**Visit note: cell culture laboratories**

The customer wants an inverted phase contrast microscope for daily checks of living, unstained cells in closed flasks, dishes and plates. Technicians look for half a minute, then fetch the next vessel. With the distributors we expect 3,000 a year. Works cost should stay under 900 euro without objectives.

- Vessels up to 65 mm high in phase contrast; now and then a 150 mm stack in plain light. Every well of a 96-well plate (127.8 × 85.5 mm) must come into view. Medium must not slosh during focusing.
- Stage top at most 215 mm above the bench. Cells lie 0.5 to 4 mm above it.
- Focus is set to 2 µm with either hand, and must not sink.
- Four phase objectives, changed without unscrewing: RMS thread, 45 mm from shoulder to specimen, made for a 180 mm tube lens. The 4x needs a light ring of NA 0.05 to 0.07; the 10x, 20x and 40x need 0.13 to 0.17.
- Eyes 55 to 68 mm apart, ±4 dioptres. Eyepieces fit 30 mm tubes, with the image 10 mm under their seat.
- It takes round stage inserts, 110 × 2 mm, keyed by a 2.9 mm blind hole at 52.5 mm radius, and 45 mm filters in 51 × 6 mm holders.
- Bench bay: 360 mm wide with every control in any position, 620 deep, 550 high.
- One person carries it between rooms: 11 kg at most.
- It stands on a 10° slope (IEC 61010-1), and bears 25 N on a stage corner and 40 N from somebody leaning on the eyepieces.
- Rooms at 10 to 40 °C. It is wiped with 70% ethanol, and medium gets spilled on the stage. No touchable face over 55 °C.
- They have 12 V adapters. Lamps are forgotten: the light should go out after 15 minutes and come back from where the hands already are.

# The design

## What a half-minute look demands

- **Plate reach.** The outer wells lie 49.5 and 31.5 mm from the plate's middle. With one of them on the axis, the plate reaches 113 mm sideways and 74 mm back. A stage 200 mm wide, reaching 118 mm back, lets it overhang by 13 mm at one side.
- **Carrying.** The handle must take four times the weight: 4 × 9.55 kg × 9.81 = 375 N.
- **Leaning.** 40 N acts about 210 mm ahead of the front feet: 8.4 N m.
- **Abuse.** Somebody will force the coarse knob at its end stop. I allow 2 N m.

## Choices that fix the layout

| Question | Taken | Weighed | Why it loses |
|---|---|---|---|
| What moves for focus | Objectives, about 1.05 kg | Stage | It shakes the medium and must lift the vessel and a resting hand |
| Image to the eyes | One mirror and relay lenses | One long tube lens | About 525 mm of path, 72 mm of it in glass, needs about f 500, which magnifies 500 / 180 = 2.8 times as much as it should |
| Viewing angle | 45° | 30° | The same tube length reaches about 627 mm deep; the bay has 620 |
| Phase stops | Straight slider | Turning disc | Three 40 mm seats 58 mm apart need a 115 mm disc and a bearing; cost decides |
| Stand | One aluminium die casting | Iron; milled plates | Iron weighs 2.7 times as much for the same walls; plates need much milling and add more joints between lamp and objectives |

## Folding the light under a low stage

The stage top is at 191 mm. Cells normally lie 1 mm above it, so the objective shoulder is at 147 mm. The tube lens follows at 84.5 mm and the mirror at 25 mm. The mirror leans 22.5° and sends the beam forward and up at 45°. Three screws aim it from below.

Above the stage, condenser and lamp stand in one straight stack that ends at 494 mm, so no second fold is needed. The condenser hangs in a dovetail. One clamp screw frees it for tall vessels.

## Two micrometres by hand

A 24-tooth pinion of module 0.6 lifts the rack π × 14.4 = 45.2 mm a turn. Four 13:40 gear stages, back and forth between the fine shaft's axis and a pin beside it, divide this by 89.6, which gives 0.505 mm per fine turn. On a 39 mm knob, 2 µm is then 0.5 mm of rim movement. Pinion shaft, coarse tube and fine shaft run inside one another, so both sides have both knobs.

The plate that carries the gears is held between acetal washers by a 55 N wave washer. At a friction of 0.2 they hold 2 × 55 × 0.2 × 9 mm = 200 N mm. The carrier pulls with 10.4 N × 7.2 mm = 75 N mm, so it stays up. Its weight also keeps the teeth on one flank. A threaded ring adjusts the friction.

At a forced stop the last pair of gears carries 2 N m / 10 mm = 200 N. Over 3 mm of shared width the pinion tooth sees 200 / (3 × 0.5 × 0.26) = 510 MPa. This pair is therefore quenched and tempered 42CrMo4, which yields at 750 MPa or more at this size; the other pinions are free-cutting steel.

## Four objectives, two light rings

The turret axis leans 20°, and so do its seats: the working objective stands upright and the opposite one leans 40° away. The condenser lens has f 50, so the ring radii are 50 × NA: 2.5 to 3.5 mm and 6.5 to 8.5 mm. Both stops can be centred, and the third slider seat is open. A 3 mm ball in a 1.7 mm notch holds each position. With 3.2 N behind it, the slider leaves at 3.2 × tan 34.5° = 2.2 N plus friction.

## Keeping medium off the glass

The well under the turret falls to the left. A guard there has a 16 mm kerb round the carrier's slot and a cover glass over the tube lens. A rubber collar on the carrier overhangs the kerb. A flat one would hang over 9 mm above it at the top of travel, where a splash could get in. The collar therefore has a 12 mm skirt outside the kerb, which still overlaps it by 2.2 mm there and stays 1.8 mm above the cover glass at the bottom. This leaves room for 8 mm of travel, 3.5 down and 4.5 up; the cells ask for 0.5 down and 3 up.

## Fitting every face

Each eyepiece sits 42 mm from a hinge on the light axis, so spacing does not alter focus. The housings meet at 48 and 75 mm. A 200 N wave washer keeps the setting. Leaning tips the lower hinge with about 4.6 N m; washer and push hold (200 + 28) N × 17.5 mm = 4.0 N m. The housing therefore lifts until a collar catches it after 0.1 mm, and then drops back.

## A lamp that is forgotten

A 3 W LED sits on a finned sink of about 0.017 m². At 8 W/m²K it runs some 22 K above the air in the cover, so the cover has vents. Two keys in the stage's front edge are to relight the lamp, and the controller is to time it out. The board is drawn bare: its circuit and timer aren't in the model yet.

## Pieces and processes at 3,000 a year

| Pieces | Material | Process and what it asks |
|---|---|---|
| Stand, neck, lamp head, stage, prism housings, eyepiece tubes | aluminium A380 | Die casting: draft, even walls, stock on machined seats |
| Trims, rear cover, knobs, keys, spill guard | ABS | Injection moulding: thin walls, no undercuts, hidden gates |
| Lamp cover | PC-ABS V0 | Injection moulding; flame-retardant beside the lamp |
| Base plate; stage insert | mild steel S235; stainless steel 304 | Laser cutting; the plate's dowel hole and slot in one set-up |
| Turret | brass C360 | Turning; all four seats milled at one place, indexed by its own notches |
| Nosepiece plate, lens tubes, eyepiece barrels, condenser | aluminium 6061-T6 | Turning, anodising |
| Carrier; phase slider | aluminium 6061-T6 | Laser-cut plate; milled flat bar |
| Guide post, condenser slide, handle | aluminium 6063-T6 | Sawn extrusions |
| Gears and rack | 11SMnPb30, 42CrMo4, brass C360 | Hobbing: room for the hob to run out |
| Shafts and coarse tube | stainless steel 304 and 303, mild steel S235 | Sawn and ground |
| Drip collar | rubber EPDM | Compression moulding: draft on the skirt |

Bought: objectives, lenses, prisms, iris, ball guide, bearings, LED, switches, steel washers and screws.

## Order of assembly

1. Fit trims, tube lens, guard, dial and switch to the stand, then the stage, relay tube and lamp head.
2. Build guide, carrier, mirror and board on the base plate, and fit it from below.
3. Build the focus drive on the bench, push it in from the left and set the rack's mesh.
4. Add nosepiece, turret and objectives.
5. Aim the mirror and lock the relay tube before the neck covers it; then add neck and binocular.
6. Close the covers; add condenser, eyepieces and insert; centre the stops.

## Check against the brief

| Target | Verdict |
|---|---|
| 65 mm vessel; 150 mm stack | Met: 72.8 mm; 182 mm with the condenser out |
| 96-well plate | Met, with 13 mm overhang |
| No sloshing | Met: the stage is fixed |
| Stage under 215 mm | Met: 191 mm |
| Cells 0.5 to 4 mm up | Met for the travel: focus reaches from 2.5 mm below the stage top to 5.5 mm above it. The 40x focuses 3.5 mm ahead of its tip, so the vessel's floor must be thinner than that; the customer has yet to name the thickest in use |
| 2 µm, either hand, no sinking | 0.5 mm of rim; holding torque 2.7 times the load; to be tested |
| Objectives and light rings | Met: four RMS seats, 45 mm, f 180; both NA bands |
| Eyes | Met: 48 to 75 mm; 3.2 mm at 0.625 mm a dioptre is ±5 |
| Eyepiece fit | Met: 30 mm tubes, field stop 10 mm under the seat |
| Inserts, filters | Met: 110.2 mm recess with key pin; 51.5 × 6.7 mm window |
| Bay | Met: slider ends 161 mm to either side (322), depth under 570, height 494 |
| 11 kg | Met: 9.55 kg; at 375 N each M4 handle screw takes about 355 N, 40 MPa; the cast roof that the handle bears on is to be tested |
| 10° slope | Side tipping line still 50 mm from the middle at 40 mm ahead of the light axis, enough there for a centre of mass up to 280 mm high; to be tested |
| 25 N on a stage corner | 1.4 N m against about 4.7 N m of weight; bending to be tested |
| 40 N on the eyepieces | 8.4 N m, which the weight of 94 N holds if its centre lies more than 90 mm behind the front feet; the head lifts 0.1 mm at its hinge, so this needs a washer of over 235 N there, or a sum that shows the collar and its thread carry the rest; to be tested |
| Ethanol, spills, 55 °C at 40 °C; rooms at 10 °C | To be tested, in the cold for stiff grease in the focus and hinges; at the carrier's slot the collar's skirt overlaps the kerb over the whole travel |
| 12 V | The rear cover has an opening for the adapter's plug; the jack behind it is still to be drawn; to be tested with the board |
| 15 minute switch-off, relighting | To be tested with the controller |
| 900 euro | Not costed; the cast stand, the slider and knobs, sleeves and rings shared by both sides serve it |

Weak spots:

- The relay tube can be reset only with the neck off.
- A coarse knob forced at its stop spins the fine knobs. This stays open: it needs a slipping coupling, or proof that fingers and gears take no harm.
- At the left housing's hinge, two narrow strips of the die shut at a smaller angle than elsewhere and will wear first. Before the die is ordered, they must become exchangeable inserts or the joint be redrawn.

design.py (build123d, millimetres) builds the pieces and their assembly, and ends with product, the parts list, where each made piece names the folder of its shop programs. Its other words: bodies: what moves as one, the first standing still; joins: how the copies of a body hold; joints: a tree, each at 0 in the pose drawn; stops: copies that meet at the end of a range; couples: gears, screws, belts and cables; followers: pushed along until they touch; springs: their two ends; order: each copy with the way it comes from, and how far; show: about six seconds of the product at work; pushed: stays until it is moved on; bends: pressed aside as the other moves; carries: the load of its use; yearly: how many are made in a year; spec: the ratings, loads, sizes and flows of such a product; harnesses: wires and cables with their ends, holds and runs, cut to length. Part 1 of 4:

FILE: design.py
"""Inverted phase contrast microscope for cell culture. The upright optical axis is x = y = 0."""
from functools import cache
from math import acos, asin, atan, cos, degrees, pi, radians, sin, sqrt, tan
from typing import NamedTuple

from build123d import *


X, Y, Z = Vector(1, 0, 0), Vector(0, 1, 0), Vector(0, 0, 1)
CUT = Mode.SUBTRACT
WAVE_GAP = 0.6  # fitted height of the wave washers
PIN_GRIP, GEAR_GRIP = 0.015, 0.02  # interference of dowels and of pressed gears
SPANNER_SLOT = (2.5, 1)  # width and depth
COARSE_PITCH = {2: 0.4, 2.5: 0.45, 3: 0.5, 4: 0.7, 5: 0.8}
STOCK, GROUND = 0.5, 0.35  # left on cast faces that are milled and ground


class Drill(NamedTuple):
    """A hole. With a pitch it is tapped to its depth, and the core hole goes three pitches further."""
    at: Vector
    along: Vector
    d: float
    depth: float
    pitch: float = 0
    sink: float = 0
    fit: bool = False
    flat: bool = False


class Round(NamedTuple):
    """A turned piece: (d, z) upward outside and inside, threads (d, pitch, from, to) and grooves (d, from, to)."""
    outside: list
    inside: list = []
    threads: list = []
    grooves: list = []


class Helicoid(NamedTuple):
    """Modelled grooves: the diameter of their floor, their side (1 outside, -1 inside), where the first begins, and their turns."""
    floor: float
    side: int
    z: float
    angle: float
    turns: int


def holes(places, along, d, depth, **how):
    return [Drill(Vector(p), along, d, depth, **how) for p in places]


def tapped(places, along, d, depth, pitch=None):
    return holes(places, along, d, depth, pitch=pitch or COARSE_PITCH[d])


def piloted(drills, further):
    """Reamed holes, with the drilled hole that runs on under each."""
    return [*drills, *(h._replace(d=round(h.d - 0.2, 1), depth=h.depth + further) for h in drills)]


def pairs(*places):
    """Each place on the right, and its mirror image on the left."""
    return [(way * x, *rest) for x, *rest in places for way in (1, -1)]


def polar(r, angle, *z):
    return (r * cos(radians(angle)), r * sin(radians(angle)), *z)


def level(places, z):
    return [(x, y, z) for x, y in places]


def across(places, x):
    return [(x, y, z) for y, z in places]


def steps(*lengths):
    """(d, up to z), (d, up to z), ... as the corners of a stepped profile from z = 0."""
    starts = [0, *(z for _, z in lengths)]
    return [p for (d, z), start in zip(lengths, starts) for p in ((d, start), (d, z))]


# Stand
FOOT, ARM_TOP, HALF_WIDTH, LEAN = 4, 384, 53, 1.2
WALL, RELIEF = 5.5, 2  # the column and the saddle lie RELIEF under the band that runs through the knobs
STAGE_Z, SEAT_Z, MIRROR_Z, NECK_START = 191, 181, 25, 193
BEAM = Pos(0, 0, MIRROR_Z) * Rot(45, 0, 0)  # z runs from the mirror to the eyes
VIEW = Vector(0, -1, 1).normalized()
NOSE = [(-52, -151), (52, -151, 0, -179)]
BACK = [(165, 0), (106.5, ARM_TOP, 183.8, 140)]
THROAT = [(121, SEAT_Z + 1.2), (92, 326, 115, 255), (52.3, 390)]
SADDLE = [(-126, 178), (20, 101, -60, 126), (119, 182, 92, 121)]
WINDOW = [(-117, 200), (-54, 137, 15), (85, 137, 25), (115, 200)]
LIP, LIP_FALL = [(-107, SEAT_Z), (113, SEAT_Z), (110, SEAT_Z + 3.2), (-104, SEAT_Z + 3.2)], 0.055  # cast along the window, where the dies shut at 3 degrees, and milled off
WELL, WELL_FALL = [(-66, 162), (-36, 87, 8), (36, 87, 8), (66, 162)], 0.025  # room for the turret, which drains to the left
WING = [(92, 0), (153, 192, 137, 88), (173, 192, 163, 201), (159, 0, 176.5, 115)]
WING_FACE = Plane((85.4, 0, 0), Y, (cos(radians(6.4)), 0, sin(radians(6.4))))
TRIM_PEGS, TRIM_T, PEG_HOLE_D = [(132, 30), (163, 160)], 2, 3.4  # glue fills the play of the pegs
FACET = Plane((0, 92.7, 326), X, (0, -64, -39.7))  # flat for the hatch under the lamp head
HATCH_SCREWS = [*pairs((24, 26)), (0, 8)]
PLATE_TOP, PLATE_SCREWS = 10, pairs((28, -161), (42, 60))
PLATE_SEAT = [(47, 158.4, 5), (-47, 158.4, 5), (-47, -152.2, 5), (0, -200, 61), (47, -152.2, 5)]
PLATE_DOWELS, DOWEL_FIT, DOWEL_SLOT_L = [(0, -169), (-42, 20)], 3.03, 4  # the rear dowel stands in a slot that points to the front one
STAGE_SCREWS = pairs((28, -106), (28, 113))
HEAD_SCREWS, HANDLE_SCREWS, LAMP_LEAD = pairs((16, 68), (16, 76)), pairs((31, 82.5)), (0, 73)
HANDLE_SECTION = [(78.5, 378.7), (78.5, 372), (106.2, 372), (128.3, 333.3, 117.7, 353), (133.6, 336, 132.3, 332), (108.6, 379.24, 122.3, 357)]
REAR_SCREWS = pairs((41, 168, 60), (36, 146, 285))
KEY_LEADS, LEAD_SLOT = pairs((38, -88)), (7, 9)  # milled, as they lie in a slope
TIE_SCREWS, TIE_SEAT, NECK_DOWELS = pairs((31, 7)), 112, pairs((47, 7))
LENS_Z, RISER_SLOT = 84.5, (-22, 13, 42)
GUARD_AT, GUARD_T, COLLAR_Z = Pos(0, 0, WELL[1][1]) * Rot(0, -degrees(atan(WELL_FALL)), 0), 2.5, 107.5
COLLAR, SKIRT_ROOM, SKIRT_H, KERB_H = (20, 48, 3), (17.6, 45.6, 1.8), 12, 16  # skirt and kerb overlap over the whole lift
FOCUS_Y, FOCUS_Z, DIMMER_Z, HUB_X = -95.6, 62.5, 123.7, 55
HUB_H, HUB_EASE = 7.5, 0.4  # the chamfer is cast, and so much of it is left after facing
RELAY_THREAD = (33, 1)

# Stage
STAGE_W, STAGE_FRONT, STAGE_BACK, STAGE_T, SKIRT_Z = 200, -121, 118, 4, 182.5
INSERT_D, INSERT_T, OPENING_D = 110, 2, 100
INSERT_Z, RECESS_D = STAGE_Z - INSERT_T, INSERT_D + 0.2  # the insert lies flush
INSERT_KEY = (52.5, 0)
KEY_X, KEY_Z, KEY_W, KEY_H, KEY_TRAVEL = 67.5, 183.2, 28, 7, 1
SWITCH_Y, SWITCH_EARS, SWITCH_Z = -114.5, pairs((9, 7)), 184

# Neck and binocular; z runs along the beam
NECK_L, CAP_T = 146, 1.5
NECK_FOOT, NECK_TOP = (49.5, -6, -49, 24, 28), (42, 0, -28, 21, 26.3)  # half width, lower corner, belly, upper corner, crown
CHIN_FOOT, CHIN_TOP, CHIN_L = (47.7, -21, -52.8, 0, 2), (41.5, -24, -36, 0, 2), 125
CHIN_EDGE = [(-50, 122), (-11, 60, -23, 98), (-8, 0), (10, 0), (10, 135), (-50, 135)]
FLANGE_SCREWS = [polar(20.5, a) for a in (0, 120, 240)]
EYE_ARM, EYE_SPACING, SPACING_RANGE, HEAD_TURN = 42, 57, (48, 75), -6
KNUCKLE_R, BOX_R, BOX_H, BOX_FLOOR, KNUCKLE_Z = 18.5, 24, 60, 3.5, 29
PLUG_SEAT, HINGE_FLOOR, WASHER_SEAT, THRUST_FACE, PAD_X = 26, BOX_FLOOR - STOCK, 30.2, 37.4, 28  # machined
PRISM, PRISM_Z = {"left": 14, "right": 16}, {"left": 7, "right": 36}  # the right one lies nearer the image, where the beam is wider
LID_T, TUBE_H, TUBE_D, SCALE_Z = 3, 29, 30, 4.5  # TUBE_D: the standard 30 mm eyepiece fit
IMAGE_DEPTH = 10  # ISO 9345: the image lies so far under the seat of the eyepiece
LOCK_Z, LOCK_WAY = 24, {"left": Vector(polar(1, 65)), "right": Vector(polar(1, -65))}  # the set screw that holds an eyepiece
LID_SCREWS = [(EYE_ARM + x, y) for x, y in (polar(21, 55), polar(21, -55))]
HINGE_THREAD, PLUG_THREAD = (15, 0.75), (32, 0.75)
FLANGE = Round(steps((29.96, 8), (50, 13), (35, 14)), steps((18.1, 5), (HINGE_THREAD[0], 14)), [(*HINGE_THREAD, 5, 14)])
HINGE_PLUG = Round(steps((PLUG_THREAD[0], 4), (36, 7)), steps((HINGE_THREAD[0], 7)), [(*PLUG_THREAD, 0, 2.7), (*HINGE_THREAD, 0, 7)], [(30.8, 2.7, 4)])
HINGE_SCREW = Round(  # its collar stands 0.1 over the thrust washer, and catches a housing that is forced to tip
    steps((HINGE_THREAD[0], 5), (16.97, 9.1), (21, 9.6), (29, 11.6)), steps((12, 11.6)), [(*HINGE_THREAD, 0, 3.7)], [(13.9, 3.7, 5)])
HINGE_SCREW_HOLES = holes(pairs((8.7, 0, 11.6)), -Z, 2, 1.1)  # for a pin spanner
HINGE_PLUG_HOLES = holes(pairs((12, 0, 7)), -Z, 2, 2)  # for a pin spanner
RELAY_IN, RELAY_SEAT, RELAY_L = 59, 119, 128  # the tube is screwed in until the second image lies in the field stops, and locked
RELAY_TUBE = Round(steps((30, 48), (RELAY_THREAD[0], 68), (30, RELAY_L)), steps((25.1, 5), (23, RELAY_SEAT), (25.1, RELAY_L)), [(*RELAY_THREAD, 48, 68)])
RELAY_RING = Round(steps((39, 4)), steps((RELAY_THREAD[0], 4)), [(*RELAY_THREAD, 0, 4)])

# Eyepieces
DIOPTRE_LEAD, DIOPTRE_STARTS, DIOPTRE_TRAVEL = 7.5, 3, 3.2  # 30 degrees a dioptre, and 5 dioptres each way
GROOVE_DEPTH, GROOVE_TIP, GROOVE_ANGLE = 0.8, 1.06, 30
BARREL_HELICOID, RING_HELICOID = Helicoid(34.1, -1, 23, 40, 3), Helicoid(32.4, 1, -1.5, 100, 1)
RIM_THREAD, SPIGOT_L, BARREL_L, FIELD_D = (29, 0.75), 20, 37.8, 20
RING_NECK, RING_L, EYE_LENS_Z = (4.6, 14), 27, (7.3, 15.5)  # the stop screw runs in the neck
EYE_BARREL = Round(
    steps((TUBE_D - 0.04, SPIGOT_L), (40, BARREL_L)),
    steps((26, SPIGOT_L - IMAGE_DEPTH - 0.5), (FIELD_D, SPIGOT_L - IMAGE_DEPTH + 0.5), (26, 21.5), (BARREL_HELICOID.floor - 2 * GROOVE_DEPTH, BARREL_L)))
DIOPTRE_STOP = tapped([(20, 0, BARREL_L - 2)], -X, 2, 4.5)  # its screw is also the index of the ticks
DIOPTRE_RING = Round(
    steps((RING_HELICOID.floor + 2 * GROOVE_DEPTH, RING_NECK[1]), (38.5, 24), (35.5, RING_L)), steps((26.1, EYE_LENS_Z[0]), (25, EYE_LENS_Z[1]), (RIM_THREAD[0], RING_L)),
    [(*RIM_THREAD, 21, RING_L)], [(31.8, *RING_NECK)])
EYE_RIM = Round(steps((RIM_THREAD[0], 5), (32, 8), (34, 12)), steps((23, 5.5), (26.1, 12)), [(*RIM_THREAD, 0, 3.7)], [(27.9, 3.7, 5)])
DIOPTRE_TICKS = holes([polar(19.45, 30 * dioptres, RING_NECK[1]) for dioptres in range(-5, 6)], Z, 1, 3.5)

# Lamp head
HEAD_Z, COVER_Z, TOP_Z, HEAD_FLOOR, HEAD_STEP, HOOD_R = 373.3, 406, 494, 388.5, 52, 45.2
HOOD_BACK = [(116, 366), (14, 499, 76, 430)]
DOVETAIL, DOVETAIL_ANGLE, SLIDE_Z, SLIDE_H, SLIDE_BACK = 34, 76, 373, 11, 42
FILTER_W, FILTER_Z, CLAMP_Z = 52, (396, 403), 380.5
LAMP_SCREWS, COVER_SCREWS, COVER_WALL = [(0, 30.5), (0, -30.5)], pairs((30, 70)), 2.5
COVER_GATE = (0, 84, COVER_Z)  # under a rib that hangs over the hollow of the lamp head
VENTS = [(0, -30), *pairs((12, -26), (24, -13))]
LAMP_THREAD, CONDENSER_THREAD = (41, 0.75), (49, 0.75)
DIFFUSER_Z, LED_Z = 26, 36  # the LED lies in the focus of the collector, the diffuser close under it
LAMP_TUBE = Round(steps((72, 3), (48, LED_Z + 6)), steps((37, 8), (LAMP_THREAD[0], DIFFUSER_Z), (42.2, LED_Z + 6)), [(*LAMP_THREAD, 9.5, DIFFUSER_Z)])
LAMP_TUBE_HOLES = holes(level(LAMP_SCREWS, 3), -Z, 3.4, 3) + tapped([(24, 0, LED_Z + 3)], -X, 2.5, 4)
LAMP_RING = Round(steps((LAMP_THREAD[0], 4)), steps((37, 4)), [(*LAMP_THREAD, 0, 4)])
HEAT_SINK = Round(steps((42.1, 6), (56, 28)), [], [], [(40.5, 1.5, 4.5), *((38, z, z + 3) for z in (8, 13, 18, 23))])
LED_SCREWS, LED_LEAD = pairs((9.5, 0)), (0, 10)  # the standard 20 mm star board
HEAT_SINK_HOLES = tapped(level(LED_SCREWS, 0), Z, 2.5, 6) + holes([(*LED_LEAD, 0)], Z, 5, 28)

# Condenser and phase slider
TIP_Z, SLIDER_Z, IRIS_Z, LEVER_Z = 263.8, 328.8, 338.5, 342
SLIDER_L, SLIDER_W, SLIDER_T, SLIDER_PITCH = 204, 48, 6, 58
CHANNEL_W, CHANNEL_H = SLIDER_W + 0.2, SLIDER_T + 0.15
SLIDER_STOPS, STOP_D, STOP_SEAT = pairs((96.5, 16), (96.5, -16)), 40, 5
STOP_RING = Round([(38.8, 0), (38.8, 0.8), (37.2, 4)], steps((28, 2), (32, 4)))  # two screws and a plunger bear on its cone, centre it and hold it down
CENTRING_Z, CENTRING_ANGLES = 3.4, (-33, -147)  # a key reaches both screws beside the condenser
CENTRING_WAYS = [Vector(polar(1, a)) for a in CENTRING_ANGLES]
SPOT_D, SPOT_R, SPOT_Z = 4, 40.5, 3.2  # spot faces on which the drill for these screws starts
CONE_SCREWS, BODY_SCREWS = pairs((11, 29.5), (11, -29.5)), pairs((15, 34.3), (15, -34.3))
IRIS_SLOT, IRIS_SWING, IRIS_LOCK = (-30.5, 3.4), 26.8, Vector(polar(1, -35))
CONDENSER_BODY = Round([(76.5, 0), (80, 23), (80, 44.2)], steps((44, IRIS_Z - SLIDER_Z), (70, 44.2)), [], [(79.2, 23, 23.6)])
CONDENSER_CONE = Round([(65, 0), (76.5, 65)], steps((CONDENSER_THREAD[0], 7), (45, 11), (54, 65)), [(*CONDENSER_THREAD, 0, 5)])
CONDENSER_RING = Round(steps((CONDENSER_THREAD[0], 4)), steps((45, 4)), [(*CONDENSER_THREAD, 0, 4)])
IRIS_LEVER = Round(steps((3, 21), (4.5, 24)), [], [(3, 0.5, 0, 5)])  # a headed wire
PHASE_RINGS = {0: (2.5, 3.5), 1: (6.5, 8.5)}  # radii of the open ring: Ph0 for the 4x objective, Ph1 for the others
BALL_D, NOTCH_D, SPRING_D, SPRING_WIRE, SPRING_L, DETENT_X = 3, 1.7, 2.8, 0.4, 7, 5  # both detents are greased, and bear at 35 degrees
BALL_OUT = sqrt(BALL_D ** 2 - NOTCH_D ** 2) / 2

# Nosepiece
RMS, PARFOCAL = (20.32, 0.706), 45  # RMS objective thread W 0.8 x 1/36
SHOULDER_Z, TILT, SEAT_R, TURRET_BACK, DETENT_R = STAGE_Z + 1 - PARFOCAL, 20, 24, 11.5, 35
TURRET_AT = Pos(0, 0, SHOULDER_Z) * Rot(0, -TILT, 0) * Pos(-SEAT_R, 0, -TURRET_BACK)
TURRET_AXIS = Vector(-sin(radians(TILT)), 0, cos(radians(TILT)))
SEAT_ANGLES = (0, 90, 180, 270)
TURRET_SEATS = [Rot(0, 0, a) * Pos(SEAT_R, 0, TURRET_BACK) * Rot(0, TILT, 0) for a in SEAT_ANGLES]
TURRET = Round([(84, 0), (84, 7), (22, 18.3)], steps((15.99, 5), (14, 6), (15.99, 18.3)))  # a wave washer loads both bearings against the web
BEARING_Z, BEARINGS_H = (0, 6), 11
NOSE_T, NOSE_GAP, NOSE_BORE = 11, 0.5, 17
NOSE_SCREW_D, NOSE_HEAD_D, NOSE_SCREW_SEAT = 4.5, 8, 3
NOSE_TOP = NOSE_T + NOSE_GAP + BEARINGS_H + WAVE_GAP
NOSE_PLATE = Round(steps((78, NOSE_T), (10, NOSE_T + NOSE_GAP), (7.98, NOSE_TOP)))  # the bearings slide on the spigot once it is anodised
NOSE_AT = TURRET_AT * Pos(0, 0, -NOSE_T - NOSE_GAP)
OBJECTIVES = {"10x": 40, "20x": 40.4, "40x": 41.5, "4x": 33}  # from shoulder to tip

# Focus slide
LIFT_RANGE, GUIDE_Y, CARRIAGE_Z, RAIL_Z = (-3.5, 4.5), -62, 50.5, 20  # at the top the turret still turns clear of the stage
POST_X, CARRIER_X, CARRIER_T, CARRIER_TOP, RISER_W = -36, -26, 8, 117.5, 36
RAIL_SCREWS = [(GUIDE_Y, RAIL_Z + z) for z in (7.5, 27.5, 47.5)]
CARRIAGE_SCREWS = [(GUIDE_Y + y, CARRIAGE_Z + z) for y in (-7.5, 7.5) for z in (-8, 8)]
CARRIAGE_DOWELS = [(GUIDE_Y - 11.5, CARRIAGE_Z + z) for z in (-13, 13)]  # the flank of the carriage lies on them
RAIL_SHOULDER = (GUIDE_Y + 4.5, 30)  # and that of the rail on this
POST_SECTION = [(-44, 11), (-39, 11), (-39, PLATE_TOP), (-16, PLATE_TOP), (-16, 18), (POST_X, 18), (POST_X, 78), (-44, 78)]
POST_Y, POST_SCREWS, STOP_PIN, STOP_PIN_D = (-74, -38), [(-27, -67), (-27, -45)], (-45, 52), 6
CARRIER_OUTLINE = [(-86, 33, 4), (-20, 33, 20), (RISER_W / 2, 71, 10), *pairs((RISER_W / 2, CARRIER_TOP)), (-RISER_W / 2, 72, 6), (-66, 72, 6), (-73, 79, 2), (-86, 79, 2)]
NOSE_SCREWS = [(CARRIER_X + CARRIER_T / 2, y) for y in (-12, 12)]
RACK_MODULE, PINION_TEETH, RACK_W, RACK_BACK, RACK_Z = 0.6, 24, 8, -78, (49, 79)
RACK_Y, RACK_SCREWS = FOCUS_Y + RACK_MODULE * PINION_TEETH / 2, [(-82, 52.5), (-82, 75.5)]
RACK_X, LIFT_PER_TURN = CARRIER_X + CARRIER_T, pi * RACK_MODULE * PINION_TEETH
WEDGE_SCREW, WEDGE_Z, WEDGE_W, MIRROR_T = (0, 1.5), PLATE_TOP + 1, 30, 4
TILT_SCREWS = [(x, y + WEDGE_SCREW[1]) for x, y in (polar(11, a) for a in (90, 210, 330))]  # they aim the mirror from below

# Focus drive; z runs outward from the middle of the stand
RIGHT, LEFT = (Location(Plane((0, FOCUS_Y, FOCUS_Z), Y, way * X)) for way in (1, -1))
KNOB_START, KNOB_END, FINE_START, FINE_END = 65.5, 93, 93.6, 108.7
MODULE, SMALL, LARGE, BACKLASH = 0.5, 13, 40, 0.06  # four stages give 89.6 to 1
LAY = MODULE * (SMALL + LARGE) / 2
DRUM_X, DRUM_T, SLEEVE_END, ARM_X, ARM_T = 65, 3.5, 72, 75.5, 3
SHAFT_ENDS, TUBE_ENDS, FINE_SHAFT_END = (75.3, 71.8), (ARM_X + ARM_T, 86), 106.3  # pinion shaft, coarse tube and fine shaft run in one another
RING_THREAD, NUT_THREAD = (24, 1), (14, 0.5)
KNOB_SCREWS, ARM_SCREWS = [polar(15, a) for a in (60, 180, 300)], [polar(15, a) for a in (120, 240)]
SLEEVE = Round(steps((17.97, 9), (RING_THREAD[0], 16), (15.96, 23), (NUT_THREAD[0], 26)), steps((10, 26)), [(*RING_THREAD, 9, 16), (*NUT_THREAD, 23.9, 26)], [(13.2, 23, 23.9)])
SLEEVE_NUT = Round(steps((20, 3)), steps((NUT_THREAD[0], 3)), [(*NUT_THREAD, 0, 3)])
TENSION_RING = Round(steps((62, 8.9)), steps((RING_THREAD[0], 7.4), (31, 8.9)), [(*RING_THREAD, 0, 7.4)])
TENSION_RING_HOLES = holes([(31, 0, 3.5)], -X, 3.2, 12) + tapped([(19, 0, 3.5)], -X, 3, 8)  # the key of the lock screw turns the ring too
GEAR_PLATE = Round(steps((56, DRUM_T)), steps((16, DRUM_T)))
KNOB_TAPS = tapped(level(KNOB_SCREWS, DRUM_T), -Z, 2.5, DRUM_T + 1)
GEAR_PLATE_HOLES = KNOB_TAPS + tapped(level(ARM_SCREWS, DRUM_T), -Z, 3, DRUM_T + 1) + holes([(LAY, 0, DRUM_T)], -Z, 3 - PIN_GRIP, DRUM_T, fit=True)
KNOB_HUB = Round(steps((56, DRUM_T), (21, 15)), steps((16, 7.3), (6.2, 15)))
KNOB_HUB_HOLES = KNOB_TAPS + tapped([(10.5, 0, 11)], -X, 4, 9)
FINE_BUSH = Round(steps((4.57, 5)), steps((3.02, 5)))
SHAFT_D, SHAFT_BORE, PINION_X = 9.96, 6.5, (-20, -8)
COARSE_D, COARSE_BORE, COARSE_JOURNAL = 6.17, 3.4, (6.76, 8)
FINE_D, FINE_FLAT, FINE_THREAD, FINE_NUT_Z = 2.98, 1.1, 6, 8.4
GEARS = {"pinion": (RACK_MODULE, PINION_TEETH, 12, 10), "output": (MODULE, LARGE, 3.2, 9.5), "input": (MODULE, SMALL, 4, 3),  # module, teeth, width, bore
         "cluster pinion": (MODULE, SMALL, 4, 3.03), "long pinion": (MODULE, SMALL, 6.7, 3.03), "cluster wheel": (MODULE, LARGE, 3, 5)}
CLUSTER_HUB, LONG_STUB = (GEARS["cluster wheel"][3] + GEAR_GRIP, 3), 3.7  # a wheel is pressed on the hub; the stub bears on the gear plate
OUTPUT_X, INPUT_X = SLEEVE_END + 0.1, 85.8

# Inside the bought switches
POWER_STEP, STAR_W, STAR_Z = 30, 10, -9  # squares that are turned by one step make the star of notches
ROTOR_D, ROTOR_T, ROTOR_PEG_D, ROTOR_PEG_R = 11.2, 4.3, 2, 4
STAR_BALL_D, STAR_SPRING = 3, (2.8, 2, 7)  # the envelope of a coil: outside, inside and fitted length
STAR_BALL_R = (STAR_W - STAR_BALL_D) / sqrt(2)
STEM_COLLAR, KEY_SPRING = (2, 4), (3.6, 3, 5)
DOME_D, DOME_T, DOME_RISE, DOME_Y = 5, 0.05, 0.2, 11
KEY_SPARE = 0.3  # left behind key and collar when the dome lies on its contact

# Board
BOARD_SIZE, BOARD_AT, BOARD_SCREWS = (72, 62, 1.6), (0, 129, 15), pairs((31, 26), (31, -26))
BOARD_POSTS = [(x, y + BOARD_AT[1]) for x, y in BOARD_SCREWS]
JACK_AT = (0, 23)  # for a separate 12 V adapter


def outline(points, plane=Plane.XY, inset=0):
    """A face through points. (x, y, r) is a rounded corner; (x, y, xm, ym) is reached by an arc through (xm, ym)."""
    with BuildSketch() as sketch:
        with BuildLine():
            for a, b in zip(points, [*points[1:], points[0]]):
                ThreePointArc(a[:2], b[2:], b[:2]) if len(b) == 4 else Line(a[:2], b[:2])
        make_face()
        for x, y, r in (p for p in points if len(p) == 3):
            fillet(sketch.vertices().sort_by_distance((x, y))[0], r)
        if inset:
            offset(amount=-inset, kind=Kind.INTERSECTION)
    face = sketch.face()
    return plane * (face if face.normal_at().Z > 0 else -face)


def barrel(half, low, belly, high, crown, z=0, inset=0, r=6):
    """A section with straight sides and arched belly and crown."""
    with BuildSketch() as sketch:
        add(outline([(half - inset, high - inset), (inset - half, high - inset, 0, crown - inset), (inset - half, low + inset / 2), (half - inset, low + inset / 2, 0, belly + inset)]))
        fillet(sketch.vertices(), r)
    return Pos(0, 0, z) * sketch.face()


def prism(face, way, before=0):
    """The face swept along way, beginning that share of the way earlier."""
    return Solid.extrude(Pos(Vector(way) * -before) * face, Vector(way) * (1 + before))


def brick(xs, ys, zs):
    return Solid.make_box(xs[1] - xs[0], ys[1] - ys[0], zs[1] - zs[0], Plane((xs[0], ys[0], zs[0])))


def post(at, along, d, length, draft=1.0):
    """A boss of diameter d at its tip, which grows toward its root."""
    return Solid.make_cone(d / 2, d / 2 + length * tan(radians(draft)), length, Plane(at, z_dir=along))


def lug(at, along, toward, d, length, draft=1.0):
    """The same boss, tied to the wall that lies toward."""
    with BuildPart() as part:
        with BuildSketch(Plane(at, toward, along)):
            SlotCenterPoint((7, 0), (0, 0), d)
        extrude(amount=length, taper=-draft)
    return part.part


def rod(at, along, d, length):
    return Solid.make_cylinder(d / 2, length, Plane(at, z_dir=along))


def drill(drills):
    """Cuts the holes from the piece that is being built."""
    for h in drills:
        add(rod(h.at, h.along, h.d, h.depth), mode=CUT)
        if h.pitch:
            add(rod(h.at, h.along, round(h.d - h.pitch, 1), h.depth + 3 * h.pitch), mode=CUT)
        if h.sink:
            add(Solid.make_cone(h.sink / 2, h.d / 2, (h.sink - h.d) / 2, Plane(h.at, z_dir=h.along)), mode=CUT)


def contours(piece, ease=0.3):
    """Outside and inside of a turned piece as (r, z), with the edges broken and plain bore beyond each inside thread."""
    inside = list(piece.inside)
    for d, pitch, start, end in piece.threads:
        ends = [z for across, z in inside if across == d]
        if ends:
            k, core = inside.index((d, ends[0])), round(d - 1.08 * pitch, 1)
            inside[k:k + 2] = [(core, ends[0]), (core, start)] * (start > ends[0]) + [(d, start), (d, end)] + [(core, end), (core, ends[1])] * (end < ends[1])
    rims = [[Vector(d / 2, z) for d, z in side] for side in (piece.outside, inside or [(0, 0), (0, piece.outside[-1][1])])]
    ring, out = rims[0] + rims[1][::-1], []
    for a, b, c in zip([ring[-1], *ring], ring, [*ring[1:], ring[0]]):
        sharp = b.X > (5 if b in rims[1] else 0) and min((a - b).length, (c - b).length) > 0.9 and (b - a).normalized().cross((c - b).normalized()).Z > 0.9
        out.append([b + (a - b).normalized() * ease, b + (c - b).normalized() * ease] if sharp else [b])
    flat = lambda corners: [(round(p.X, 3), round(p.Y, 3)) for corner in corners for p in corner]
    return flat(out[:len(rims[0])]), flat(out[len(rims[0]):])[::-1]


def turned(piece, drills=()):
    outside, inside = contours(piece)
    with BuildPart() as part:
        with BuildSketch(Plane.XZ):
            Polygon(*outside, *inside[::-1], align=None)
            for d, start, end in piece.grooves:
                with Locations((d / 2, start)):
                    Rectangle(50, end - start, align=Align.MIN, mode=CUT)
        revolve(axis=Axis.Z)
        drill(drills)
    return part.part


def slotted(ring):
    """A threaded ring with two slots in its top for a spanner."""
    with BuildPart() as part:
        add(turned(ring))
        with Locations((0, 0, ring.outside[-1][1])):
            Box(60, SPANNER_SLOT[0], 2 * SPANNER_SLOT[1], mode=CUT)
    return part.part


def gear(module, teeth, turn=0):
    """Involute teeth of 20 degrees, the first on +x."""
    r, angle = module * teeth / 2, radians(20)
    base, root, tip = r * cos(angle), r - 1.25 * module, r + module
    involute = lambda a: tan(a) - a
    half = lambda q: degrees((pi * module / 2 - BACKLASH) / (2 * r) + involute(angle) - involute(acos(min(base / q, 1))))
    points = []
    for k in range(teeth):
        at = lambda q, way: polar(q, (k + turn) * 360 / teeth + way * half(q))
        foot = max(root, base)
        points += [at(root, -1)] * (foot > root) + [at(foot, -1), (*at(tip, -1), *at(r, -1)), at(tip, 1), (*at(foot, 1), *at(r, 1))] + [at(root, 1)] * (foot > root)
    return outline(points)


def side(inset=0):
    """The right flank of the stand, with y and z as its axes."""
    return Plane((HALF_WIDTH - inset, 0, 0), Y, (cos(radians(LEAN)), 0, sin(radians(LEAN))))


def shifted(points, dy=0, dz=0):
    return [(p[0] + dy, p[1] + dz, *((p[2] + dy, p[3] + dz) if len(p) == 4 else p[2:])) for p in points]


def before_nose(wall=0):
    return prism(outline([(-70, -220), (-70, -151 + wall), *shifted(NOSE, 0, wall), (70, -151 + wall), (70, -220)], Plane.XY.offset(FOOT)), (0, 7.5, 200), 0.1)


def window(wall=0):
    """The opening under the stage, falling to the left for draft."""
    return prism(outline(WINDOW, Plane.YZ.offset(50), -wall), (-200, 0, -5), 0.5)


def well(wall=0):
    with BuildPart() as part:
        add(prism(outline(WELL, Plane.YZ, -wall), (-120, 0, -120 * WELL_FALL), 0.5))
        split(bisect_by=Plane((26 + wall, 0, 110), z_dir=(1, 0, -0.05)), keep=Keep.BOTTOM)
    return part.part


SHUT_OFF = [(128, -5), (125, SEAT_Z - 5)]  # where the room of the base meets that of the arm


@cache
def base_room(share=1.0):
    """The hollow of the base, open below, inside that share of the walls."""
    seat, roof = MIRROR_Z + (NECK_START - 7 * share) * sqrt(2), SEAT_Z - 5 * share
    with BuildPart() as part:
        add(prism(outline([(-190, -5), *SHUT_OFF, (SHUT_OFF[1][0] - 1, roof), (roof - seat, roof), (-190, seat - 190)], Plane.YZ), (60, 0, 0)))
        split(bisect_by=side(RELIEF + (WALL - RELIEF) * share), keep=Keep.BOTTOM)
        mirror(about=Plane.YZ)
        add([before_nose(4 * share), window(4.5 * share), well(5 * share)], mode=CUT)
    return part.part


def arm_flank(share=1.0):
    return Plane(side(WALL * share).location * Pos(100, 0, 0) * Rot(0, -1, 0))


@cache
def arm_room(share=1.0):
    """The hollow of the arm, open behind."""
    wall, roof = 6 * share, ARM_TOP - 5 * share
    front = shifted(THROAT, wall)
    with BuildPart() as part:
        add(prism(outline([SHUT_OFF[0], (260, -5), (260, roof + 3), (40, roof - 1), (40, SHUT_OFF[1][1]), SHUT_OFF[1]], Plane.YZ), (60, 0, 0)))
        split(bisect_by=arm_flank(share), keep=Keep.BOTTOM)
        add(prism(outline([(20, 170), (front[0][0], 170), *front, (20, 390)], Plane.YZ), (60, 0, 0)), mode=CUT)
        add(prism(outline(shifted([(20, 174), (front[0][0], 174), *front, (20, 390)], -1.5), side(18)), (21, 12, 0)), mode=CUT)
        mirror(about=Plane.YZ)
    return part.part


@cache
def stand_casting():
    seat = MIRROR_Z + (NECK_START + 2) * sqrt(2)
    with BuildPart() as wing:
        extrude(outline(WING, Plane.YZ.offset(47)), 40, taper=1.2)
        with BuildPart(mode=CUT):
            extrude(outline(WING, Plane.YZ.offset(86), 2.7), -40, taper=1.2)
            split(bisect_by=side())
            split(bisect_by=Plane((86, 0, FOOT + 3), z_dir=(0.02, 0, 1)))
            for at in TRIM_PEGS:
                add(post(WING_FACE.from_local_coords(at) + X, -X, 6, 45, 0.7), mode=CUT)
        split(bisect_by=WING_FACE, keep=Keep.BOTTOM)
        add([rod(WING_FACE.from_local_coords((*at, -TRIM_T)), WING_FACE.z_dir, 9, 5) for at in TRIM_PEGS], mode=CUT)
        split(bisect_by=Plane.XY.offset(FOOT))
    with BuildPart() as hub:
        tip = Vector(HUB_X + STOCK, FOCUS_Y, FOCUS_Z)
        add(post(tip, -X, 64.2, HUB_H, 3))
        chamfer(hub.faces().sort_by(Axis.X)[-1].edges(), STOCK + HUB_EASE)
        add(post(tip - X * HUB_H, X, 57, HUB_H, 3), mode=CUT)
        add(post(tip, -X, 26.2, HUB_H, 3))
    with BuildPart() as part:
        add(brick((0, 60), (-185, 190), (FOOT, 388)))
        split(bisect_by=side(), keep=Keep.BOTTOM)
        split(bisect_by=Plane((0, 0, ARM_TOP + 1.2), z_dir=(0.018, 0, 1)), keep=Keep.BOTTOM)
        back = [*BACK, (95, 400), (220, 400), (220, 0)]
        add(prism(outline(back, Plane.YZ), (60, -1.1, 0)), mode=CUT)
        add(prism(outline(back, side(7)), (15, -8, 0)), mode=CUT)
        with BuildPart(mode=CUT):
            add(prism(outline([(-200, seat - 200), (THROAT[0][1] - seat, THROAT[0][1]), *THROAT, (-200, 390)], Plane.YZ), (60, 1.8, -1.1)))
            add(prism(outline(LIP, Plane.YZ), (55, 0, -55 * LIP_FALL)), mode=CUT)
        add(prism(outline([(LIP[1][0], THROAT[0][1]), *THROAT, (20, 390)], side(14)), (21, 12, -0.5)), mode=CUT)
        add(prism(outline([(-200, -10), (3, -10), (-200, 193)], side(RELIEF)), (5, 15, 0)), mode=CUT)
        saddle = [*SADDLE, (119, 200), (-126, 200)]
        loft([outline(saddle, side(RELIEF)), outline(saddle, side(-1), -6)], ruled=True, mode=CUT)
        add(wing.part)
        add(hub.part)
        mirror(about=Plane.YZ)
        add([before_nose(), window(), well()], mode=CUT)
        with BuildPart(mode=CUT):
            add(base_room())
            add([lug((x, y, PLATE_TOP - STOCK), Z, (x, min(y, 0), 0), 6, 140, 0.55) for x, y in PLATE_SCREWS + PLATE_DOWELS], mode=CUT)
        with BuildPart(mode=CUT):
            add(arm_room())
            add([lug(at, -Y, (at[0], 0, 0), 7, 50) for at in REAR_SCREWS], mode=CUT)
    return part.part


def on(place, points):
    return [(place * Pos(p)).position for p in points]


DIMMER_AT = side().from_local_coords((FOCUS_Y, DIMMER_Z))
STAND_HOLES = [
    *holes([(-HUB_X, FOCUS_Y, FOCUS_Z)], X, 18, 2 * HUB_X, flat=True),
    *holes([(0, 0, LENS_Z + 5)], -Z, 25.1, 5, flat=True),
    *tapped(on(BEAM, [(0, 0, NECK_START)]), -VIEW, RELAY_THREAD[0], 9, RELAY_THREAD[1]),
    *tapped(on(BEAM, level(TIE_SCREWS, NECK_START)), -VIEW, 5, 9),
    *holes(on(BEAM, level(NECK_DOWELS, NECK_START)), -VIEW, 2 - PIN_GRIP, 5, fit=True),
    *tapped(level(HEAD_SCREWS, ARM_TOP), -Z, 4, 8),
    *holes(level(HANDLE_SCREWS, ARM_TOP), -Z, 4.5, 6),
    *holes([(*LAMP_LEAD, ARM_TOP)], -Z, 10, 8),
    *holes([(0, 0, 90)], -Z, 22, 10),
    *holes(level(STAGE_SCREWS, SEAT_Z - 5), Z, 4.5, 6),
    *tapped(level(PLATE_SCREWS, PLATE_TOP), Z, 3, 8),
    *holes(level(PLATE_DOWELS, PLATE_TOP), Z, 3 - PIN_GRIP, 8, fit=True),
    *holes(across(RACK_SCREWS, HUB_X), -X, 6.5, 10),  # the mesh of the rack is set through these
    *tapped(REAR_SCREWS, -Y, 3, 8),
    *holes([FACET.from_local_coords((0, 34))], -FACET.z_dir, 25, 10),
    *tapped(map(FACET.from_local_coords, HATCH_SCREWS), -FACET.z_dir, 3, 7),
    *(Drill(Vector(way * p.X, p.Y, p.Z), Vector(-way * n.X, 0, -n.Z), d, depth)
      for way in (1, -1) for p, n, d, depth in [(DIMMER_AT, side().z_dir, 7.2, 7), *((WING_FACE.from_local_coords((*at, -TRIM_T)), WING_FACE.z_dir, PEG_HOLE_D, 6) for at in TRIM_PEGS)]),
]
STAND_SEATS = [  # cut across, for the stage and the hatch
    [(-125, SEAT_Z), (119, SEAT_Z), (119, SEAT_Z + 5), (-125, SEAT_Z + 5)],
    [tuple(FACET.from_local_coords((0, *p)))[1:] for p in ((-10, 0), (75, 0), (75, 5), (-10, 5))],
]
STAND_SLOTS = [  # outline, floor and height, for the carrier and the leads of the keys
    ([(x + a * w / 2, y + b * length / 2, 3) for a, b in ((1, 1), (-1, 1), (-1, -1), (1, -1))], floor, height)
    for x, y, w, length, floor, height in [(RISER_SLOT[0], 0, *RISER_SLOT[1:], 78, 12), *((*at, *LEAD_SLOT, 156, 21) for at in KEY_LEADS)]]


def make_stand():
    with BuildPart() as part:
        add(stand_casting())
        add(BEAM * brick((-60, 60), (-60, 35), (NECK_START, NECK_START + 10)), mode=CUT)
        add([prism(outline(section, Plane.YZ), X * 60, 1) for section in STAND_SEATS], mode=CUT)
        split(bisect_by=Plane.XY.offset(ARM_TOP), keep=Keep.BOTTOM)
        add([rod((way * HUB_X, FOCUS_Y, FOCUS_Z), way * X, 70, 2) for way in (1, -1)], mode=CUT)
        extrude(outline(PLATE_SEAT, Plane.XY.offset(PLATE_TOP)), -1, mode=CUT)
        for corners, floor, height in STAND_SLOTS:
            extrude(outline(corners, Plane.XY.offset(floor)), height, mode=CUT)
        drill(STAND_HOLES)
    return part.part


def make_trim(way):
    """The blue panel that closes a wing: way is 1 on the right and -1 on the left."""
    with BuildPart() as part:
        extrude(outline(WING, Plane.XY.offset(-TRIM_T), 3.5), TRIM_T, taper=1)
        split(bisect_by=Plane((0, FOOT + 4.3, 0), z_dir=(0, 1, -0.02)))
        add([rod((*at, -TRIM_T), -Z, 2.9, 4) for at in TRIM_PEGS])
        if way < 0:
            mirror(about=Plane.YZ, mode=Mode.REPLACE)
    return part.part


GRIP, GRIP_DEPTH, COVER_BLEND = (35, 303, 368.5), 12.5, 1.5  # half width, floor and roof of the finger pocket behind the handle
HANDLE_END = Plane(Pos(0, 131, 331) * Rot(-5, 0, 0))  # it leans, as the mould's halves shut along it
HANDLE_FLANK, HANDLE_HOLES = side(WALL + 0.8), tapped(level(HANDLE_SCREWS, HANDLE_SECTION[1][1]), Z, 4, 8.5)


def grip(wall=0):
    half, low, high = GRIP
    with BuildPart() as part:
        with BuildSketch(Plane.XZ.offset(-150)):
            with Locations((0, (low + high) / 2)):
                RectangleRounded(2 * (half + wall), high - low + 2 * wall, 7 + wall)
        extrude(amount=80, taper=1)
        split(bisect_by=FACET.offset(wall - GRIP_DEPTH), keep=Keep.BOTTOM)
        fillet(part.faces().sort_by(Axis.Y)[0].edges(), COVER_BLEND + wall)
    return part.part


def make_handle():  # the fingers hook up behind its lip
    with BuildPart() as part:
        extrude(outline(HANDLE_SECTION, Plane.YZ), HALF_WIDTH)
        split(bisect_by=HANDLE_FLANK, keep=Keep.BOTTOM)
        mirror(about=Plane.YZ)
        drill(HANDLE_HOLES)
    return part.part


def behind_back(depth):
    return prism(outline([*shifted(BACK, -depth), (220, ARM_TOP + 60), (220, -60)], Plane.YZ), (80, 0, 0), 1)


def handle_room():
    with BuildPart() as part:
        add(behind_back(8.5))
        split(bisect_by=HANDLE_END)
    return part.part


def make_rear_cover():
    with BuildPart() as part:
        add(behind_back(3.8))
        add([grip(COVER_WALL), *(post(at, Y, 10, 20) for at in REAR_SCREWS)])
        fillet([edge for face in part.faces() for wire in face.inner_wires() for edge in wire.edges()], COVER_BLEND)
        add([behind_back(1), grip(), *(post(Vector(at) + Y * 2, Y, 6.4, 20) for at in REAR_SCREWS)], mode=CUT)
        add(handle_room(), mode=CUT)
        add(prism(outline([(48, FOOT + 0.5), (39.2, 379.2), (-39.2, 379.2), (-48, FOOT + 0.5)], Plane.XZ), (0, 200, 0)), mode=Mode.INTERSECT)
        add([*(rod(at, Y, 3.4, 3) for at in REAR_SCREWS), rod((JACK_AT[0], 155, JACK_AT[1]), Y, 12, 25)], mode=CUT)
    return part.part


def make_hatch():
    with BuildPart() as part:
        extrude(outline([(-18, 1), (18, 1), (18, 18), (30, 18), (30, 64), (-30, 64), (-30, 18), (-18, 18)]), 1)
        drill(holes(level(HATCH_SCREWS, 0), Z, 3.4, 1))
    return part.part


def make_spill_guard():  # a kerb round the carrier, and the seat of the glass over the tube lens
    with BuildPart() as part:
        with BuildSketch():
            with Locations((-6, 0)):
                RectangleRounded(52, 50, 4)
        extrude(amount=GUARD_T, taper=1)
        with BuildSketch(Pos(RISER_SLOT[0], 0)):
            RectangleRounded(15, 43, 4)
        extrude(amount=KERB_H, taper=1)
        with BuildSketch(Pos(RISER_SLOT[0], 0)):
            RectangleRounded(11, 39, 2)
        extrude(amount=KERB_H, taper=1, mode=CUT)
        add([post((0, 0, 1.5), -Z, 26, 1.5, 3), post((0, 0, GUARD_T), -Z, 22, GUARD_T, 3)], mode=CUT)
    return part.part


def make_drip_collar():  # grips the carrier, and sheds drops outside the kerb; its skirt hangs below z = 0
    with BuildPart() as part:
        with BuildSketch(Plane.XY.offset(-SKIRT_H)):
            RectangleRounded(*COLLAR)
        extrude(amount=SKIRT_H + 2, taper=1)
        with BuildSketch(Plane.XY.offset(-SKIRT_H)):
            RectangleRounded(*SKIRT_ROOM)
        extrude(amount=SKIRT_H, taper=1, mode=CUT)
        with BuildSketch():
            Rectangle(CARRIER_T - 0.2, RISER_W - 0.2)
        extrude(amount=3, both=True, mode=CUT)
    return part.part


BASE_PLATE_HOLES = [
    *holes(level(POST_SCREWS, FOOT), Z, 4.5, 6, sink=9.2), *holes(level([*PLATE_SCREWS, WEDGE_SCREW], FOOT), Z, 3.4, 6, sink=6.9), *tapped(level(BOARD_POSTS + TILT_SCREWS, FOOT), Z, 3, 7),
    *holes(level(STAGE_SCREWS[:2], FOOT), Z, 10, 6),
]
DOWEL_HOLE = holes(level(PLATE_DOWELS[:1], PLATE_TOP), -Z, DOWEL_FIT, PLATE_TOP - FOOT, fit=True)


def dowel_slot():
    front, rear = map(Vector, level(PLATE_DOWELS, FOOT))
    with BuildSketch(Plane(rear, rear - front, Z)) as sketch:
        SlotOverall(DOWEL_SLOT_L, DOWEL_FIT)
    return sketch.sketch.face()


def base_blank():
    with BuildPart() as part:
        extrude(outline(PLATE_SEAT, Plane.XY.offset(FOOT), 0.4), PLATE_TOP - FOOT)
    return part.part


def make_base_plate():
    with BuildPart() as part:
        add(base_blank())
        extrude(dowel_slot(), PLATE_TOP - FOOT, mode=CUT)
        drill(BASE_PLATE_HOLES + DOWEL_HOLE)
    return part.part


STAGE_OUTLINE = [(91, STAGE_FRONT, 2), (STAGE_W / 2, -110, 2), (STAGE_W / 2, STAGE_BACK, 5), (-STAGE_W / 2, STAGE_BACK, 5), (-STAGE_W / 2, -110, 2), (-91, STAGE_FRONT, 2)]
STAGE_EARS = [(way * KEY_X + x, SWITCH_Y + y) for way in (1, -1) for x, y in SWITCH_EARS]
STAGE_HOLES = tapped(level(STAGE_SCREWS, SEAT_Z), Z, 4, 6.2) + tapped(level(STAGE_EARS, SWITCH_Z), Z, 2, 3.8) + holes([(*INSERT_KEY, SKIRT_Z)], Z, 2.5 - PIN_GRIP, 7, fit=True)
INSERT_KEY_HOLE = holes([(*INSERT_KEY, 0)], Z, 2.9, 1.2)


@cache
def stage_casting():
    under = STAGE_Z - STAGE_T
    with BuildPart() as part:
        extrude(outline(STAGE_OUTLINE, Plane.XY.offset(SKIRT_Z)), STAGE_Z + GROUND - SKIRT_Z, taper=1)
        chamfer(part.faces().sort_by(Axis.Z)[-1].edges(), GROUND + 0.5)
        with BuildPart(mode=CUT):
            with BuildSketch(Plane.XY.offset(SKIRT_Z)):
                add(outline([p[:2] for p in STAGE_OUTLINE], inset=3))
                Circle(INSERT_D / 2 + 3, mode=CUT)
                with Locations(*pairs((56, 0))):  # ribs
                    Rectangle(3, 260, mode=CUT)
                with Locations(*pairs((56, -110))):
                    Rectangle(3, 40)
                with Locations((0, STAGE_FRONT)):
                    Rectangle(102, 10)
            extrude(amount=under - SKIRT_Z, taper=2)
        for x, y in pairs((KEY_X, STAGE_FRONT + 0.2)):
            with BuildSketch(Plane.XY.offset(under)):
                with Locations((x, y + 3.5)):
                    Rectangle(KEY_W + 7, 7)
            extrude(amount=-9, taper=2)
            add(prism(outline([(x - KEY_W / 2 - 0.6, 177), (x + KEY_W / 2 + 0.6, 177), (x + KEY_W / 2 + 0.3, under), (x - KEY_W / 2 - 0.3, under)], Plane.XZ.offset(-y + 2)), (0, 10, 0)), mode=CUT)
        add([post((*at, SEAT_Z - STOCK), Z, 9, 7, 2) for at in STAGE_SCREWS] + [post((*at, SWITCH_Z), Z, 5.4, 3.5, 2) for at in STAGE_EARS])
        add([post((0, 0, INSERT_Z + STOCK), -Z, OPENING_D, 8, 2), post((0, 0, INSERT_Z + STOCK), Z, RECESS_D - 2 * STOCK, 3, 2)], mode=CUT)
        add(post((0, 0, STAGE_Z - 0.7), Z, RECESS_D - 1.4, 2, 60), mode=CUT)  # a ramp at the rim, so that no slide catches
    return part.part


def make_stage():
    with BuildPart() as part:
        add(stage_casting())
        split(bisect_by=Plane.XY.offset(STAGE_Z), keep=Keep.BOTTOM)
        add([rod((*at, SEAT_Z), -Z, 10, 1) for at in STAGE_SCREWS], mode=CUT)
        drill(holes([(0, 0, STAGE_Z)], -Z, RECESS_D, INSERT_T) + STAGE_HOLES)
    return part.part


def make_insert(drills=INSERT_KEY_HOLE):
    with BuildPart() as part:
        with BuildSketch():
            Circle(INSERT_D / 2)
            with Locations((-38, 0)):  # the kidney follows the swing of the objectives
                SlotArc(Edge.make_circle(40, start_angle=-38, end_angle=38), 28, mode=CUT)
        extrude(amount=INSERT_T)
        drill(drills)
    return part.part


def make_key():
    """z points into the stage."""
    with BuildPart() as part:
        with BuildSketch():
            RectangleRounded(KEY_W - 0.3, KEY_H - 0.3, 1)
        extrude(amount=8, taper=-1)
        with BuildSketch(Plane.XY.offset(1.3)):
            with Locations(*pairs((7.6, 0))):
                RectangleRounded(10, KEY_H - 3, 0.7)
        extrude(amount=7, taper=-1, mode=CUT)
        fillet(part.edges().filter_by_position(Axis.Z, 1, 2), 0.6)
        add(rod((0, 0, 1.5), Z, 3.12, 7), mode=CUT)
    return part.part


def chin(start, inset=0):
    with BuildPart() as part:
        loft([barrel(*CHIN_FOOT, start, inset, 2), barrel(*CHIN_TOP, CHIN_L, inset, 2)], ruled=True)
        add(prism(outline(shifted(CHIN_EDGE, -0.3 * inset, -inset), Plane.YZ), (60, 0, 0), 1), mode=CUT)
    return part.part


def neck_room(share=1.0):
    wall, start = 3.5 * share, -2 - STOCK
    with BuildPart() as part:
        loft([barrel(48, -14, *NECK_FOOT[2:], start, wall), barrel(*NECK_TOP, NECK_L - CAP_T - 6 * share, wall - 0.3)], ruled=True)
        add(chin(start, wall + 0.5))
    return part.part

@cache
def neck_casting():
    with BuildPart() as part:
        add(chin(-STOCK))
        loft([barrel(*NECK_FOOT, -STOCK), barrel(*NECK_TOP, NECK_L)], ruled=True)
        with BuildPart(mode=CUT):
            add(neck_room())
            add([lug((x, y, TIE_SEAT - 4), Z, (x, 0, 0), 14, 36, 1) for x, y in TIE_SCREWS], mode=CUT)
        add([post((0, 0, NECK_L), -Z, 28.5, 10, 2), *(post((*at, TIE_SEAT + STOCK), Z, 7.8, 35, 1.2) for at in TIE_SCREWS)], mode=CUT)
    return part.part


NECK_WELLS = holes(level(TIE_SCREWS, NECK_L), -Z, 10, NECK_L - TIE_SEAT, flat=True)
NECK_HOLES = holes(level(TIE_SCREWS, TIE_SEAT), -Z, 5.5, 4) + tapped(level(FLANGE_SCREWS, NECK_L - CAP_T), -Z, 2.5, 7)
NECK_FOOT_HOLES = holes(level(NECK_DOWELS, 0), Z, 2.03, 6, fit=True)


def make_neck():
    with BuildPart() as part:
        add(neck_casting())
        split(bisect_by=Plane.XY)
        extrude(barrel(*NECK_TOP, NECK_L, 2.2), -CAP_T, mode=CUT)
        add(rod((0, 0, NECK_L), -Z, 30, 10), mode=CUT)
        drill(NECK_WELLS + NECK_HOLES + piloted(NECK_FOOT_HOLES, 1.2))
    return part.part


def make_neck_cap():
    with BuildPart() as part:
        extrude(barrel(*NECK_TOP, 0, 2.6), CAP_T)
        drill([*holes([(0, 0, 0)], Z, 30.5, 2), *holes(level(FLANGE_SCREWS, 0), Z, 3, 2), *holes(level(TIE_SCREWS, 0), Z, 10.6, 2)])
    return part.part


FLANGE_HOLES = holes(level(FLANGE_SCREWS, 13), -Z, 2.9, 5) + holes(level(FLANGE_SCREWS, 13), -Z, 5, 2)
NEAR = degrees(asin(SPACING_RANGE[0] / 2 / EYE_ARM))  # the flanks meet at the least eye spacing
FAR = 180 - degrees(asin(SPACING_RANGE[1] / 2 / EYE_ARM))  # and the shoulders at the greatest


def prism_box(plane=Plane.XY, inset=0):
    """The outline of the right prism housing: the hinge at the origin, the eyepiece on +x."""
    around = lambda a: Vector(EYE_ARM, 0) + Vector(polar(BOX_R, a))
    flat = lambda *points: tuple(v for p in points for v in (p.X, p.Y))
    shoulder = KNUCKLE_R + 3
    return outline([flat(around(-90 - NEAR)), flat(around(93), around(0)), polar(shoulder, 93), (*polar(shoulder, FAR), *polar(shoulder, 105)), polar(KNUCKLE_R, FAR), (*polar(KNUCKLE_R, -NEAR), -KNUCKLE_R, 0)], plane, inset)


def knuckle_gap(hand):
    """What a housing leaves free for the knuckle of the other."""
    return post((0, 0, PLUG_SEAT + STOCK), Z, 37.6, 36) if hand == "left" else post((0, 0, KNUCKLE_Z - STOCK), -Z, 38.4, 31)


@cache
def housing_room(hand, grow=0):
    floor = BOX_FLOOR if hand == "left" else KNUCKLE_Z + BOX_FLOOR
    with BuildPart() as part:
        extrude(prism_box(Plane.XY.offset(BOX_H + 1), 2.5 - grow), BOX_FLOOR - grow - BOX_H - 1, taper=1)
        split(bisect_by=Plane((10 - grow, 0, BOX_H), z_dir=(1, 0, 0.12)))
        add([post((0, 0, BOX_H + 2 if hand == "left" else floor - grow), -Z, 42.4 - 2 * grow, 60, 0.6), post((0, 0, BOX_H + 2), -Z, 38.6 - grow, 60, 0.6)], mode=CUT)
        add(post((0, 0, floor - grow), Z, 30.2 + 2 * grow, BOX_H + 1 - floor + grow))
        with BuildSketch(Plane.XY.offset(floor - grow)):
            with Locations((EYE_ARM / 2, 0)):
                Rectangle(EYE_ARM, PRISM[hand] + 1 + 2 * grow)
        extrude(amount=BOX_H + 1 - floor + grow, taper=-1)
    return part.part


@cache
def housing_casting(hand):
    with BuildPart() as part:
        extrude(prism_box(Plane.XY.offset(BOX_H + STOCK)), -BOX_H - 2 * STOCK, taper=0.8)
        with BuildPart(mode=CUT):
            add(housing_room(hand))
            add([lug((x, y, BOX_H + STOCK), -Z, (x - EYE_ARM, y, 0), 5, BOX_H, 0.6) for x, y in LID_SCREWS], mode=CUT)
            with BuildSketch(Plane.XY.offset(PRISM_Z[hand] + STOCK)):  # seat of the prism
                with Locations((PAD_X, 0)):
                    Rectangle(14, 12 if hand == "left" else 3)
                with Locations((PAD_X + 5.5, 0)):
                    Rectangle(3, 12)
            extrude(amount=-PRISM_Z[hand], taper=-1, mode=CUT)
        add(knuckle_gap(hand), mode=CUT)
        if hand == "left":
            mirror(about=Plane.XZ, mode=Mode.REPLACE)
    return part.part


def housing_holes(hand):
    floor = 0 if hand == "left" else KNUCKLE_Z
    plug = tapped([(0, 0, PLUG_SEAT)], -Z, PLUG_THREAD[0], 5.5, PLUG_THREAD[1]) if hand == "left" else []
    return [*tapped(level(LID_SCREWS, BOX_H), -Z, 2, 6), *holes([(0, 0, floor + BOX_FLOOR)], -Z, 17, BOX_FLOOR, fit=True), *plug]


def housing_seats(hand):
    """The milled seats of the thrust washer, of the prism, and at the joint of the two housings."""
    floor, joint_z, way = (0, PLUG_SEAT, Z) if hand == "left" else (KNUCKLE_Z, KNUCKLE_Z, -Z)
    return [Drill(Z * (floor + HINGE_FLOOR), Z, WASHER_SEAT, 1), Drill(Vector(PAD_X, 0, PRISM_Z[hand]), Z, 19, 1), Drill(Z * joint_z, way, THRUST_FACE, 1)]


def make_housing(hand):
    with BuildPart() as part:
        add(housing_casting(hand))
        add(brick((-70, 70), (-70, 70), (0, BOX_H)), mode=Mode.INTERSECT)
        drill(housing_seats(hand) + housing_holes(hand))
    return part.part


LID_HOLES = holes(level(LID_SCREWS, 0), Z, 2.4, LID_T)  # their play brings both eyepieces onto one image
LOCK_HOLE = {hand: tapped([Vector(EYE_ARM, 0, LOCK_Z) + way * 18.2], -way, 2.5, 4) for hand, way in LOCK_WAY.items()}
